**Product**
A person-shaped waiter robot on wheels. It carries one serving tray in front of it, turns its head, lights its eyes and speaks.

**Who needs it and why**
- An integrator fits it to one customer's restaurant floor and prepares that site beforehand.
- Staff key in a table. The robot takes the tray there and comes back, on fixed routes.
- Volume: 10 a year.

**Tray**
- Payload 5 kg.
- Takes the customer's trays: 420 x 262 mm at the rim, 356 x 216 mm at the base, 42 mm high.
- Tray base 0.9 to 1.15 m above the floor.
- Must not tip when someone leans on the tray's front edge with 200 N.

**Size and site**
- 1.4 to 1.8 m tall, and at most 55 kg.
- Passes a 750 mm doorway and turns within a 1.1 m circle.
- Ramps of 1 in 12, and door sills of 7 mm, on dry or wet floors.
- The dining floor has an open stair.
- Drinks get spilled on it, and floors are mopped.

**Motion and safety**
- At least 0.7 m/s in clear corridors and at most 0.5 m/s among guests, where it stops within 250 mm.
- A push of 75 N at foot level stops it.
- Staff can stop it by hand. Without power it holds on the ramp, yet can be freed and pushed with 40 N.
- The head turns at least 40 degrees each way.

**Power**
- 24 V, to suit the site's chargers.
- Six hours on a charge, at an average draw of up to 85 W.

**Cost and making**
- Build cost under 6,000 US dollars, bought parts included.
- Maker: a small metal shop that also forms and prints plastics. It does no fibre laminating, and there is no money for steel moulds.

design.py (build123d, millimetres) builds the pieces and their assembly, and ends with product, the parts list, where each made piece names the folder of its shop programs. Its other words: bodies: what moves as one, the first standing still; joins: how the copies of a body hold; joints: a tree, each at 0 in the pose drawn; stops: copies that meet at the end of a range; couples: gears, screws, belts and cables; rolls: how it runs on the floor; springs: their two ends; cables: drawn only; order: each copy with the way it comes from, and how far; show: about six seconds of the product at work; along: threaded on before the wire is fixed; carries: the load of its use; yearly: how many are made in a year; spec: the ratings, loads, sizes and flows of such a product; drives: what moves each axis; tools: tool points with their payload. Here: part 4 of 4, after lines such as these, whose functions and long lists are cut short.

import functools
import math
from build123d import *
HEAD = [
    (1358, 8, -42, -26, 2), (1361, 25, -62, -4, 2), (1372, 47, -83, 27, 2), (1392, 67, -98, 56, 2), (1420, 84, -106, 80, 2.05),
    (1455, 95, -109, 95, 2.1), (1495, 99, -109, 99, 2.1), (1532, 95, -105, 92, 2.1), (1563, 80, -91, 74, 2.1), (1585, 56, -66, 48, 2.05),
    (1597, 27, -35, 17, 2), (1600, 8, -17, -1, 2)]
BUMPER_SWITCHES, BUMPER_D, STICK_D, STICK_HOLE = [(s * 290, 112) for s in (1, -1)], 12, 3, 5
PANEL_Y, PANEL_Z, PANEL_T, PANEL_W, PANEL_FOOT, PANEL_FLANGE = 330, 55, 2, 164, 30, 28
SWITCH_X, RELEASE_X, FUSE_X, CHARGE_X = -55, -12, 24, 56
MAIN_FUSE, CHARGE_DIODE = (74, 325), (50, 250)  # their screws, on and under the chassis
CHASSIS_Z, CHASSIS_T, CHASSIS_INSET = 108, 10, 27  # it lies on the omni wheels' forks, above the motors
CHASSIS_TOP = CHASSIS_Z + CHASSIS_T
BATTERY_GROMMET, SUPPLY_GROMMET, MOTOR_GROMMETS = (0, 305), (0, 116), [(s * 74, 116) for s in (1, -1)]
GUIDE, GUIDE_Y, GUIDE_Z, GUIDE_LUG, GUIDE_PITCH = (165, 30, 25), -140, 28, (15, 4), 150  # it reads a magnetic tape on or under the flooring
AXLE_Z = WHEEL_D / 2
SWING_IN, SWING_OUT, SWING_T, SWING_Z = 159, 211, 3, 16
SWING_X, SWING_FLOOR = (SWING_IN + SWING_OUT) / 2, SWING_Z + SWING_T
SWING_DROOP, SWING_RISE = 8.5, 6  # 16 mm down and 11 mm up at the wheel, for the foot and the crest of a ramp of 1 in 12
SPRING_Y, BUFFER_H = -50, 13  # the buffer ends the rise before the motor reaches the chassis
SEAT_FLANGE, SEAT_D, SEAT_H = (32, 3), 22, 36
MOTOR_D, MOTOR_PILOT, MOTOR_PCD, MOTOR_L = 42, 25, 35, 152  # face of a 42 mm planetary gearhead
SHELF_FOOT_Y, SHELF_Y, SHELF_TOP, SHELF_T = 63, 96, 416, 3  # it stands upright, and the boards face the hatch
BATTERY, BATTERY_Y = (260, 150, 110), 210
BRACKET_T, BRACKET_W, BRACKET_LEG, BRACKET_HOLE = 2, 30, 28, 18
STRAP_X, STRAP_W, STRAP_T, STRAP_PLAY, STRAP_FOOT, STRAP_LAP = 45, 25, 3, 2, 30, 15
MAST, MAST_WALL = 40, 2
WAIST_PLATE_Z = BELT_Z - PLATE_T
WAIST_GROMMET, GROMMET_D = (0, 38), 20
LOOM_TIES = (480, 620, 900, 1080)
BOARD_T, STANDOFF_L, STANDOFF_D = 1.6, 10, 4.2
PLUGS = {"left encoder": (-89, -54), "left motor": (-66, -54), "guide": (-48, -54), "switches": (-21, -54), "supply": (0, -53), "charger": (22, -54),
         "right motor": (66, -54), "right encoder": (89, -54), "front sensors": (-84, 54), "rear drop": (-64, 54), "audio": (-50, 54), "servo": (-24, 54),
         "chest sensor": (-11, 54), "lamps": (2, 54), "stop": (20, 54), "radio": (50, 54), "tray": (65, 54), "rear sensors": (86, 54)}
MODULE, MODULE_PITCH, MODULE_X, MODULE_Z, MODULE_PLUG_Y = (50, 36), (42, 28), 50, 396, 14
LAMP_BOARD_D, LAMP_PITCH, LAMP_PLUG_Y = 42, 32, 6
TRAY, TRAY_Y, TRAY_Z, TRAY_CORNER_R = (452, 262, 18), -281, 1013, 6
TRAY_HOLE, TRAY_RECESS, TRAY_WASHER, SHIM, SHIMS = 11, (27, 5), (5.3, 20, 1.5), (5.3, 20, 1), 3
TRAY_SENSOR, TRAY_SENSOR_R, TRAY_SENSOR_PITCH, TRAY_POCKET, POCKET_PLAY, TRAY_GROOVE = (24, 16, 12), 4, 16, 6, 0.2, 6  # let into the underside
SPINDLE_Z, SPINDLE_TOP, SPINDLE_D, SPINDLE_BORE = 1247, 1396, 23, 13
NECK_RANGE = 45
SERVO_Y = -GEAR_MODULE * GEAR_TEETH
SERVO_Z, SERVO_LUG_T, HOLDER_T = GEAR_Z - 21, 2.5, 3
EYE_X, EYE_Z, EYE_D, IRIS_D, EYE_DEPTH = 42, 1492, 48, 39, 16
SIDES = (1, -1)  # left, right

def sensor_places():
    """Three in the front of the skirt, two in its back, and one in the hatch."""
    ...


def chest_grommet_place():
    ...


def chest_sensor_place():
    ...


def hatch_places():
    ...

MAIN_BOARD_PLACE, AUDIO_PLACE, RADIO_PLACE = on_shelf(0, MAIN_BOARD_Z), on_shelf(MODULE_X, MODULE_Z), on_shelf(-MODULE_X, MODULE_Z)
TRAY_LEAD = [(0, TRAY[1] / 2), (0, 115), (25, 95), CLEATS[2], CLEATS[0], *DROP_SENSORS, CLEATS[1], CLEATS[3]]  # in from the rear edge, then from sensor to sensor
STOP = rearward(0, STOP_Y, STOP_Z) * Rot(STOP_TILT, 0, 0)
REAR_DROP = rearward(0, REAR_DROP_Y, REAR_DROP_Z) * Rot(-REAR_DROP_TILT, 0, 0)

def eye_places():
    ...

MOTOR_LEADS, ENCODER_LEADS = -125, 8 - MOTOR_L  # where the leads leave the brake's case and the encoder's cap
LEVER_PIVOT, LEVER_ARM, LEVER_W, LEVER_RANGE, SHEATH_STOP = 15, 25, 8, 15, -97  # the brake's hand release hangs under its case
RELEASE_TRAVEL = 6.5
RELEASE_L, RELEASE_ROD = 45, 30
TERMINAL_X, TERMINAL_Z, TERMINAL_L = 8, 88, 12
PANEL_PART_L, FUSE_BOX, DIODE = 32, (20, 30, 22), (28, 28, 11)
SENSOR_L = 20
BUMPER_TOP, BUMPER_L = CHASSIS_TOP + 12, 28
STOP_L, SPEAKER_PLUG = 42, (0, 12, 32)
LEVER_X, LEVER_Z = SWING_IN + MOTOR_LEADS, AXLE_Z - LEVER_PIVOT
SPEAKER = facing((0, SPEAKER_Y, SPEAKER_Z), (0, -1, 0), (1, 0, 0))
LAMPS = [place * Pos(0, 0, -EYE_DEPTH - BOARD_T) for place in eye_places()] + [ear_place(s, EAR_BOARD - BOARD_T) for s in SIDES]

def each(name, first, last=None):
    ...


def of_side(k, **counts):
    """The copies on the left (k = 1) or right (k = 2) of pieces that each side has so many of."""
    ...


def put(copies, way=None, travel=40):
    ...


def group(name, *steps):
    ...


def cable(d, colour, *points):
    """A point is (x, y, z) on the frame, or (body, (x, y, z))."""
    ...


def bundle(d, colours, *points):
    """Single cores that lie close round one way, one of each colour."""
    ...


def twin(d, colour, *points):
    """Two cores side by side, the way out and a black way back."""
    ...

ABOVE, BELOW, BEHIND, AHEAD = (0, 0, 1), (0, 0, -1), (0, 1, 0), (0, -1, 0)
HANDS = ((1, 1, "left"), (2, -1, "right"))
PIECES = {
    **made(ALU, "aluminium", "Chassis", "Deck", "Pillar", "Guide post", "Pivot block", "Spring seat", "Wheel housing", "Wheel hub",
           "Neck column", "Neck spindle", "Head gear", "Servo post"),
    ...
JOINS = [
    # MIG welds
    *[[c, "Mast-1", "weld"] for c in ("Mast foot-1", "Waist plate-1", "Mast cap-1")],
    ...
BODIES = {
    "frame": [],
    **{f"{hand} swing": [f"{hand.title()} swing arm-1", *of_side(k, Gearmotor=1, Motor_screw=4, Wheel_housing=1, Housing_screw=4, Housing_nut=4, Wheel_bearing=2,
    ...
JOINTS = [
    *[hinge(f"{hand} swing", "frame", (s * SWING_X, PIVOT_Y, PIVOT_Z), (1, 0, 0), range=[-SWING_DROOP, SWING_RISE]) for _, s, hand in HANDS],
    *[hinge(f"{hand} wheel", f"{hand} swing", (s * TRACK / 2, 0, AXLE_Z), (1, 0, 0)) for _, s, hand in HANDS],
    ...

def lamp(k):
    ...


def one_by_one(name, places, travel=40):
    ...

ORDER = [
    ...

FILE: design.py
    group("neck drive", put("Neck bridge-1"),
          group("column", put("Neck column-1"), put("Stop pin-1", ABOVE)),
          group("spindle", put("Neck spindle-1"), put(["Neck bearing-2", "Neck bearing inner-2"], BELOW, 100), put("@column", BELOW, 100),
                put(["Neck bearing-1", "Neck bearing inner-1"], BELOW)),
          put("@spindle", ABOVE), put(each("Column screw", 1, 4), ABOVE, 130),
          put("Head gear-1", BELOW, 60), put("Gear screw-1", BEHIND, 60),
          group("servo", put("Servo holder-1"), put(["Servo-1", "Servo horn-1"], ABOVE), put(each("Servo screw", 1, 4), ABOVE), put("Servo gear-1", ABOVE),
                put(each("Horn screw", 1, 4), ABOVE), put(each("Servo post", 1, 2), ABOVE), put(each("Post screw", 1, 2), BELOW)),
          put("@servo", BELOW, 60), put(each("Post screw", 3, 4), ABOVE)),
    put("@neck drive", ABOVE, 60), put(each("Bridge screw", 1, 4), ABOVE),
    put("Neck-1", ABOVE, 140), put(each("Neck screw", 1, 3), ABOVE, 130),
    group("chest front", put("Chest front-1"), put(each("Chest insert", 1, 6), BEHIND), *one_by_one("Chest sensor", [chest_sensor_place()]),
          *one_by_one("Chest grommet", [chest_grommet_place()])),
    {"put": ["@chest front"], "path": [[0, -110, 0], [0, 0, 480]]}, put(each("Stay screw", 1, 2), BEHIND, 70),
    group("chest back", put("Chest back-1"), put(["Stop button-1", "Stop knob-1"], STOP.z_axis.direction, 60), put("Stop nut-1", -STOP.z_axis.direction),
          *one_by_one("Rear drop sensor", [REAR_DROP]), put("Speaker-1", AHEAD), put(each("Speaker screw", 1, 4), AHEAD)),
    put("@chest back", BEHIND, 160), put(each("Chest screw", 1, 4), BEHIND, 120),
    put("Head frame-1", ABOVE), put(each("Frame screw", 1, 3), ABOVE),
    group("visor", put("Visor-1"), *one_by_one("Eye ring", eye_places()), *one_by_one("Iris", eye_places()), *lamp(1), *lamp(2)),
    group("face", put("Face shell-1"), put(each("Head insert", 1, 8), BEHIND), put("@visor", AHEAD, 60)),
    put("@face", AHEAD, 130), put(each("Face screw", 1, 4), BEHIND, 60),
    *[step for k in (1, 2) for step in (group(f"ear {k}", put(each("Ear", k)), *lamp(k + 2)), put(f"@ear {k}", BEHIND, 70))],
    put("Head back-1", BEHIND, 120), put(each("Head screw", 1, 4), BEHIND, 80),
    group("tray", put("Tray-1"), put(each("Tray cleat", 1, 4) + each("Tray stop", 1, 4), ABOVE), put(each("Cleat screw", 1, 4) + each("Stop screw", 1, 4), BELOW),
          put(each("Tray scanner", 1, 4) + each("Drop sensor", 1, 2), BELOW), put(each("Sensor screw", 1, 12), BELOW)),
    *[put(of_side(layer + 1, Tray_shim=4), ABOVE) for layer in range(SHIMS)],
    put("@tray", ABOVE, 30), put(each("Tray washer", 1, 4), ABOVE), put(each("Tray screw", 1, 4), ABOVE), put("Serving tray-1", ABOVE, 30),
    put(["Main board-1", "Radio-1", "Amplifier-1"], BEHIND, 260), put(each("Board screw", 1, 16), BEHIND, 260),
    {"put": ["Battery-1"], "path": [[0, 0, BRACKET_LEG + 2], [0, 260, 0]]},
    *[step for k in (1, 2) for step in (
        group(f"strap {k}", put(each("Battery strap", k)), put(each("Battery pad", k), BELOW)),
        {"put": [f"@strap {k}"], "path": [[0, STRAP_LAP + 2, 0], [0, 20, 16], [0, 0, 10], [0, 260, 0]]})],
    put(each("Strap screw", 1, 2), ABOVE, 130),
    group("hatch", put("Hatch-1"), put("Range sensor-6", sensor_places()[-1].z_axis.direction)),
    put("@hatch", BEHIND), *one_by_one("Hatch screw", hatch_places()),
    put("Transmitter-1", ABOVE, 60),
]

BATTERY_PLUS, BATTERY_MINUS = [Vector(s * TERMINAL_X, BATTERY_Y + BATTERY[1] / 2 + TERMINAL_L, CHASSIS_TOP + TERMINAL_Z) for s in SIDES]
LOOM = {"chest sensor": (-2.5, -4), "tray": (2.5, -4), "lamps": (-5, 0), "rear drop": (0, 0), "servo": (5, 0), "stop": (-2.5, 4), "speaker": (2.5, 4)}  # places in its section
STOP_CORES = (1.6, ("yellow", "white", "brown", "red"))  # AWG 22, from pin 1 of J7; the first contact lies on 1 and 3, the second on 2 and 4
MODULE_CORES = (1.3, ("red", "black", "grey", "white"))  # AWG 26, from pin 1 of J12 and J13: 5 V, ground and two signals


def plug(name, aside=0):
    """From a socket of the main board, toward the hatch."""
    x, y = PLUGS[name]
    return [(MAIN_BOARD_PLACE * Pos(x - aside, y, BOARD_T + run)).position for run in (0, 12)]


def down_from(name, aside=0):
    """From a socket of the lower row, down between the deck and the battery."""
    foot, mouth = plug(name, aside)
    return [foot, mouth, mouth + (0, 12, -10), mouth + (0, 9, -30)]


def through(grommet, i, j):
    """Down through the chassis."""
    return [(grommet[0] + 3.5 * i, grommet[1] + 3.5 * j, z) for z in (CHASSIS_TOP + 14, CHASSIS_Z - 8)]


def up_the_mast(name, last_tie):
    """Over the shelf, and through the ties and the waist plate's grommet."""
    x, y = LOOM[name]
    tied = lambda z: [(x, MAST / 2 + 6.5 + y, z + rise) for rise in (-12, 16)]
    grommet = [(x, WAIST_GROMMET[1] + y, WAIST_PLATE_Z + rise) for rise in (-15, 20)]
    return [(2 * x, 120 + y, SHELF_TOP + 4 + y), (2 * x, 90, SHELF_TOP + 16 + y), (x, 45 + y, SHELF_TOP + 28 + y),
            *tied(LOOM_TIES[0]), *tied(LOOM_TIES[1]), *grommet, *[p for z in LOOM_TIES[2:last_tie] for p in tied(z)]]


def to_the_loom(name):
    foot, mouth = plug(name)
    return [foot, mouth, (0.6 * mouth.X, mouth.Y + 11, mouth.Z + 16)]


def motor_lead(k, s, hand, name, leads, i):
    """With a bow under the chassis for the swing arm's travel."""
    x = s * (SWING_IN + leads)
    return [*down_from(f"{hand} {name}"), *through(MOTOR_GROMMETS[k - 1], s * i, 0), (s * (62 + 4 * i), 100, 68 + 4 * i), (x + s * 12, 68, 66 + 4 * i),
            (f"{hand} swing", (x, MOTOR_D / 2 + 18, AXLE_Z)), (f"{hand} swing", (x, MOTOR_D / 2 - 2, AXLE_Z))]


def behind_sensor(place):
    return [(place * Pos(0, 0, -SENSOR_L - run)).position for run in (0, 10)]


def skirt_lead(k, name, aside, *way):
    """It goes on with the skirt, and is plugged in through the hatch."""
    foot, mouth = plug(name, aside)
    s, lane = math.copysign(1, foot.X), Vector(0, 0, aside)
    round_the_shelf = [Vector(s * x, y, foot.Z) + lane for x, y in ((128, 70), (130, 112), (108, 134))]
    return [*behind_sensor(sensor_places()[k - 1]), *way, *round_the_shelf, mouth, foot]


def bumper_lead(x, y):
    """Over the chassis, ahead of the battery."""
    s = math.copysign(1, x)
    return [(x, y, BUMPER_TOP), (x, y, BUMPER_TOP + 12), (x - s * 30, y, BUMPER_TOP + 32), (s * 115, 124, BUMPER_TOP + 30), (21 + 5 * s, 118, BUMPER_TOP + 55),
            *down_from("switches", 5 * s)[::-1]]


def bowden(s, hand):
    """Core and sheath, from a brake's lever round the motor's leads to the release knob."""
    z, swing, end = LEVER_Z - LEVER_ARM, f"{hand} swing", Vector(RELEASE_X + 2.5 * s, PANEL_Y - RELEASE_L, PANEL_Z)
    sheath = [*[(swing, (s * (SWING_IN + SHEATH_STOP + run), 0, z)) for run in (0, 12)], (s * 125, 55, 42), (s * 85, 150, 48), end + (8 * s, -50, 0), end]
    return [cable(1.5, "grey", (f"{hand} brake lever", (s * LEVER_X, 0, z)), *sheath, ("release", (end.X, PANEL_Y - RELEASE_ROD, PANEL_Z))), cable(4.5, "black", *sheath)]


def in_groove(start, end):
    """A straight run of the tray's lead, from bend to bend or from socket to socket."""
    run, short = Vector(end) - Vector(start), TRAY_SENSOR[1] / 2 + 2
    first = Vector(start) + (0, TRAY_Y, TRAY_Z + TRAY_POCKET / 2)
    return [first + run.normalized() * along for along in (short, short + 4, run.length - short - 4, run.length - short)]


def behind_panel(x, depth, rise=0):
    """From a terminal of one of the panel's parts, forward."""
    return [(x, PANEL_Y - depth - run, PANEL_Z + rise) for run in (0, 10)]


def diode_blade(s):
    return [(CHARGE_DIODE[0] + 10 * s, CHARGE_DIODE[1], CHASSIS_Z - DIODE[2] - run) for run in (10, 18)]


def fuse_lead(ahead):
    return [(MAIN_FUSE[0] - FUSE_BOX[0] / 2 - run, MAIN_FUSE[1] - ahead, CHASSIS_TOP + 16) for run in (0, 12)]


def lamp_plug(k, j):
    return [("head", (LAMPS[k - 1] * Pos(0, j * LAMP_PLUG_Y, -run)).position) for run in (0, 14)]


# Supply rails:
#   24 V, battery (LiFePO4, 24 Ah) through the 15 A fuse beside it and the main switch to J1 of the main board (XT60); 14 A at the peak.
#   Each thin branch on the board has a fuse at its root: F1, 1 A, for coils and brakes; F2 (time-lag) and F3, 2 A, for the two converters.
#   24 V motor rail, behind relays K1 and K2 in series; 13 A at the peak. K1 closes first and charges the rail through R1, then K2 bridges R1.
#   6 V, 3 A, converter U6 on the motor rail, for the neck servo; 5 V, 3 A, converter U5, for all else.
# The stop button's first contact feeds the relays' coils and the brakes; its second gives RUN, which wakes the bridges and which the controller reads.
# Loads:
#   Left and right gearmotor: half bridges U1 to U4 (limited to 6 A by their current outputs), J2 and J3, motor leads. Brakes: Q3, on the same plugs and leads.
#   Encoders: drive controller A1, J4 and J5, encoder leads. Neck servo, with its own potentiometer: A2, J6, servo lead up the mast.
#   Stop button: J7, lead up the mast. Lamps of ears and eyes: Q4, J8, lead up the mast and through the neck's spindle.
#   Range sensors: A2; three ahead on J9, three behind on J10, the chest's on J11. Rear drop sensor: A2, J16, lead up the mast.
#   The tray's four scanners and two drop sensors: A2 through the RS-485 driver U7, J17, lead up the mast, out of the chest and bedded in the tray's groove.
#   Bumper switches, in series: A1, J15. Contact of the brake release: A2, J15. Guide sensor: A1, J18.
#   Radio: A2, J12. Amplifier: A2, J13, and its lead up the mast to the speaker.
#   Charging socket, for a 4 A charger: plus through the blocking diode and its own 5 A fuse to the switch's battery side, so that the socket is dead;
#   minus to the battery, and the third pole to J14, which bars driving. There is no fan.
# The leads to the chest's back and to the hatch hang in loops, so that these come 200 mm off before they are unplugged.
CABLES = [
    cable(3.5, "red", BATTERY_PLUS, BATTERY_PLUS + (4, 12, -10), (26, 300, 155), *fuse_lead(28)[::-1]),
    cable(3.5, "red", *fuse_lead(14), (20, 310, 146), *through(BATTERY_GROMMET, 1, 1), (-8, 292, 82), (-36, 278, 72), *behind_panel(SWITCH_X + 6, 28, 2)[::-1]),
    cable(3.5, "red", *behind_panel(SWITCH_X + 6, 28, -2), (-34, 274, 40), (8, 272, 40), *behind_panel(FUSE_X - 3, PANEL_PART_L)[::-1]),
    cable(3.5, "red", *down_from("supply", -3.6), *through(SUPPLY_GROMMET, -1, 1), (-3.5, 145, 84), (-50, 245, 70), *behind_panel(SWITCH_X - 6, 28)[::-1]),
    cable(3.5, "black", *down_from("supply", 3.6), *through(SUPPLY_GROMMET, 1, 1), (3.5, 145, 90), (-3.5, 275, 88), *through(BATTERY_GROMMET, -1, -1)[::-1],
          BATTERY_MINUS + (0, 10, -10), BATTERY_MINUS),
    cable(2.5, "red", *behind_panel(FUSE_X + 3, PANEL_PART_L), (35, 262, 60), *diode_blade(-1)[::-1]),
    cable(2.5, "red", *behind_panel(CHARGE_X + 3, 18), (60, 266, 60), *diode_blade(1)[::-1]),
    cable(2.5, "black", BATTERY_MINUS + (0, 0, 4), BATTERY_MINUS + (0, 16, -6), *through(BATTERY_GROMMET, -1, 1), (12, 296, 78), (42, 286, 68),
          *behind_panel(CHARGE_X - 3, 18)[::-1]),
    cable(2, "grey", *down_from("charger"), *through(SUPPLY_GROMMET, -1, -1), (-3.5, 145, 78), (44, 250, 50), *behind_panel(CHARGE_X, 18, -3)[::-1]),
    cable(2, "grey", *down_from("switches"), *through(MOTOR_GROMMETS[0], 0, 1.5), (60, 150, 76), (8, 250, 68), *behind_panel(RELEASE_X, RELEASE_L, 5.5)[::-1]),
    *[part for _, s, hand in HANDS for part in bowden(s, hand)],
    cable(3.5, "grey", *down_from("guide")[:3], (30, 128, 242), (12, 122, 215), *through(SUPPLY_GROMMET, 1, -1), (2, 90, 88), (0, 25, 102), (0, -25, 102),
          *[(0, GUIDE_Y + GUIDE[1] / 2 + run, GUIDE_Z + 16) for run in (14, 0)]),
    *[cable(5.5, "black", *motor_lead(k, s, hand, "motor", MOTOR_LEADS, -1)) for k, s, hand in HANDS],
    *[cable(3.5, "grey", *motor_lead(k, s, hand, "encoder", ENCODER_LEADS, 1)) for k, s, hand in HANDS],
    *[cable(3, "black", *skirt_lead(k, "front sensors", 4 * j, (110 * j, -230, 165), (100 + 10 * j, -130, 280))) for k, j in ((1, -1), (2, 0), (3, 1))],
    cable(3, "black", *skirt_lead(4, "rear sensors", -6, (185, 230, 190), (160, 90, 290), (80, 55, 345), (-90, 50, 360))),
    cable(3, "black", *skirt_lead(5, "rear sensors", 0, (-185, 230, 190), (-170, 90, 270), (-145, 45, 330))),
    cable(3, "black", *behind_sensor(sensor_places()[-1]), (25, 320, 212), (80, 285, 255), (95, 215, 262), (30, 200, 290), (-60, 165, 350), *plug("rear sensors", 6)[::-1]),
    *[cable(3, "black", *bumper_lead(x, y)) for x, y in BUMPER_SWITCHES],
    cable(3, "black", *to_the_loom("rear drop"), *up_the_mast("rear drop", 4), (24, 42, 1122), (70, 58, 1116), (105, 55, 1148), (75, 66, 1180), (25, 88, 1174),
          *behind_sensor(REAR_DROP)[::-1]),
    cable(3.5, "black", *to_the_loom("tray"), *up_the_mast("tray", 3), (16, 27, 950), (34, 0, 990), (18, -50, 1030),
          *[(chest_grommet_place() * Pos(0, 0, run)).position for run in (-16, 6)], *[(x, TRAY_Y + y, TRAY_Z + TRAY_POCKET / 2) for x, y in TRAY_LEAD[:2]],
          *in_groove(*TRAY_LEAD[1:3]), *in_groove(*TRAY_LEAD[2:4])),
    *[cable(3.5, "black", *in_groove(a, b)) for a, b in zip(TRAY_LEAD[3:], TRAY_LEAD[4:])],
    cable(3, "black", *to_the_loom("chest sensor"), *up_the_mast("chest sensor", 3), (-14, 27, 950), (-34, 0, 975), (-16, -46, 992), *behind_sensor(chest_sensor_place())[::-1]),
    *[core for name, place in (("radio", RADIO_PLACE), ("audio", AUDIO_PLACE))
      for core in bundle(*MODULE_CORES, *plug(name), *[(place * Pos(0, -MODULE_PLUG_Y - below, run)).position for below, run in ((8, 22), (0, 15), (0, 8))])],
    *bundle(*STOP_CORES, *to_the_loom("stop"), *up_the_mast("stop", 4), (-22, 40, 1135), (-65, 45, 1145), (-100, 45, 1105), (-95, 48, 1045), (-62, 50, 1030),
          (-42, 50, 1080), (-22, 54, 1128), *[(STOP * Pos(0, 0, -STOP_L + run)).position for run in (-10, 6)]),
    *twin(1.8, "red", *[(AUDIO_PLACE * Pos(0, MODULE_PLUG_Y, run)).position for run in (8, 18)], (28, 130, 412), *up_the_mast("speaker", 3),
          (12, 36, 985), (42, 40, 1070), (80, 40, 1100), (102, 42, 1055), (72, 44, 1020), (28, 44, 1040), *[(SPEAKER * Pos(SPEAKER_PLUG) * Pos(0, 0, run)).position for run in (12, 0)]),
    cable(3, "orange", *to_the_loom("servo"), *up_the_mast("servo", 4), (8, 56, 1155), (4, 58, 1200), (-22, 28, 1228), (-30, -18, 1228), (-26, SERVO_Y + 4, SERVO_Z - 22), (-10.1, SERVO_Y, SERVO_Z - 23)),
    *twin(1.6, "blue", *to_the_loom("lamps"), *up_the_mast("lamps", 4), (-8, 56, 1155), (-4, 52, 1205), (0, 22, 1229), (0, 4, 1236), (0, 0, SPINDLE_Z + 8),
          ("head", (0, 0, SPINDLE_TOP - 10)), ("head", (0, 0, SPINDLE_TOP + 14)), ("head", (25, 4, 1455)), *lamp_plug(3, -1)[::-1]),
    *twin(1.6, "blue", *lamp_plug(3, 1), ("head", (48, -32, 1480)), *lamp_plug(1, -1)[::-1]),
    *twin(1.6, "blue", *lamp_plug(1, 1), ("head", (0, -52, EYE_Z + 6)), *lamp_plug(2, 1)[::-1]),
    *twin(1.6, "blue", *lamp_plug(2, -1), ("head", (-48, -32, 1480)), *lamp_plug(4, -1)[::-1]),
]

PAYLOAD = 5  # kg
TRAY_MIDDLE = [0, TRAY_Y, TRAY_Z + TRAY[2]]

product = {
    "name": "Humanoid waiter robot",
    "yearly": 10,
    "pieces": PIECES,
    "bodies": BODIES,
    "joins": JOINS,
    "joints": JOINTS,
    "stops": [{"joint": f"{hand} swing", "at": end, "between": pair} for k, _, hand in HANDS
              for end, pair in ((-SWING_DROOP, [f"{hand.title()} swing arm-1", f"Pivot block-{k}"]), (SWING_RISE, [f"Spring seat-{k}", f"Buffer-{k}"]))]
    + [{"joint": "release", "at": end, "between": ["Release knob-1", "Brake release-1"]} for end in (0, RELEASE_TRAVEL)],
    "couples": [{"follows": "servo output", "drive": "neck", "ratio": -1, "between": ["Servo gear-1", "Head gear-1"]},
                *[{"follows": f"{hand} brake lever", "drive": "release", "ratio": LEVER_RANGE / RELEASE_TRAVEL, "cable": True} for _, _, hand in HANDS]],
    "springs": [{"copy": f"Wheel spring-{k}", "from": [f"{hand} swing", [s * SWING_X, SPRING_Y, SWING_FLOOR + SEAT_FLANGE[1]]],
                 "to": ["frame", [s * SWING_X, SPRING_Y, CHASSIS_Z - SEAT_FLANGE[1]]]} for k, s, hand in HANDS],
    # The controller ramps at 0.5 m/s2 (23 N, where 69 N lift the front omni wheels); it gives the wheels' peak only at a crawl, for a sill of up to 8 mm.
    # The range sensors and the tray's scanners slow and stop it; the bumper stops it at once.
    "drives": [*[{"joint": f"{hand} wheel", "by": [f"Gearmotor-{k}", f"Gearmotor shaft-{k}"], "rated": 1.77, "peak": 5, "speed": 612, "brake": True} for k, _, hand in HANDS],
               {"joint": "neck", "by": ["Servo-1", "Servo horn-1"], "rated": 1, "peak": 2.9, "speed": 60}],
    "tools": [{"on": "Tray-1", "at": TRAY_MIDDLE, "payload_kg": PAYLOAD}],
    "rolls": {"along": list(AHEAD), "wheels": [[f"{hand} wheel", f"Tyre-{k}"] for k, _, hand in HANDS]
              + [[f"omni wheel {k}", f"Omni wheel-{k}"] for k in (1, 2, 3, 4, 5)]},
    "carries": [{"on": ["Tray-1"], "newtons": 10 * PAYLOAD}],
    "cables": CABLES,
    "order": ORDER,
    "show": [{"light": True, "seconds": 0.3}, {"move": {"roll": 400, "neck": NECK_RANGE}, "seconds": 2.2},
             {"move": {"neck": -NECK_RANGE}, "seconds": 1.5}, {"move": {"neck": 0, "roll": 0}, "seconds": 2.2}],
    "spec": {"size": [None, None, HEAD[-1][0]], "grams": 45000, "volts": 24, "watts": 85, "run_hours": 6},
}
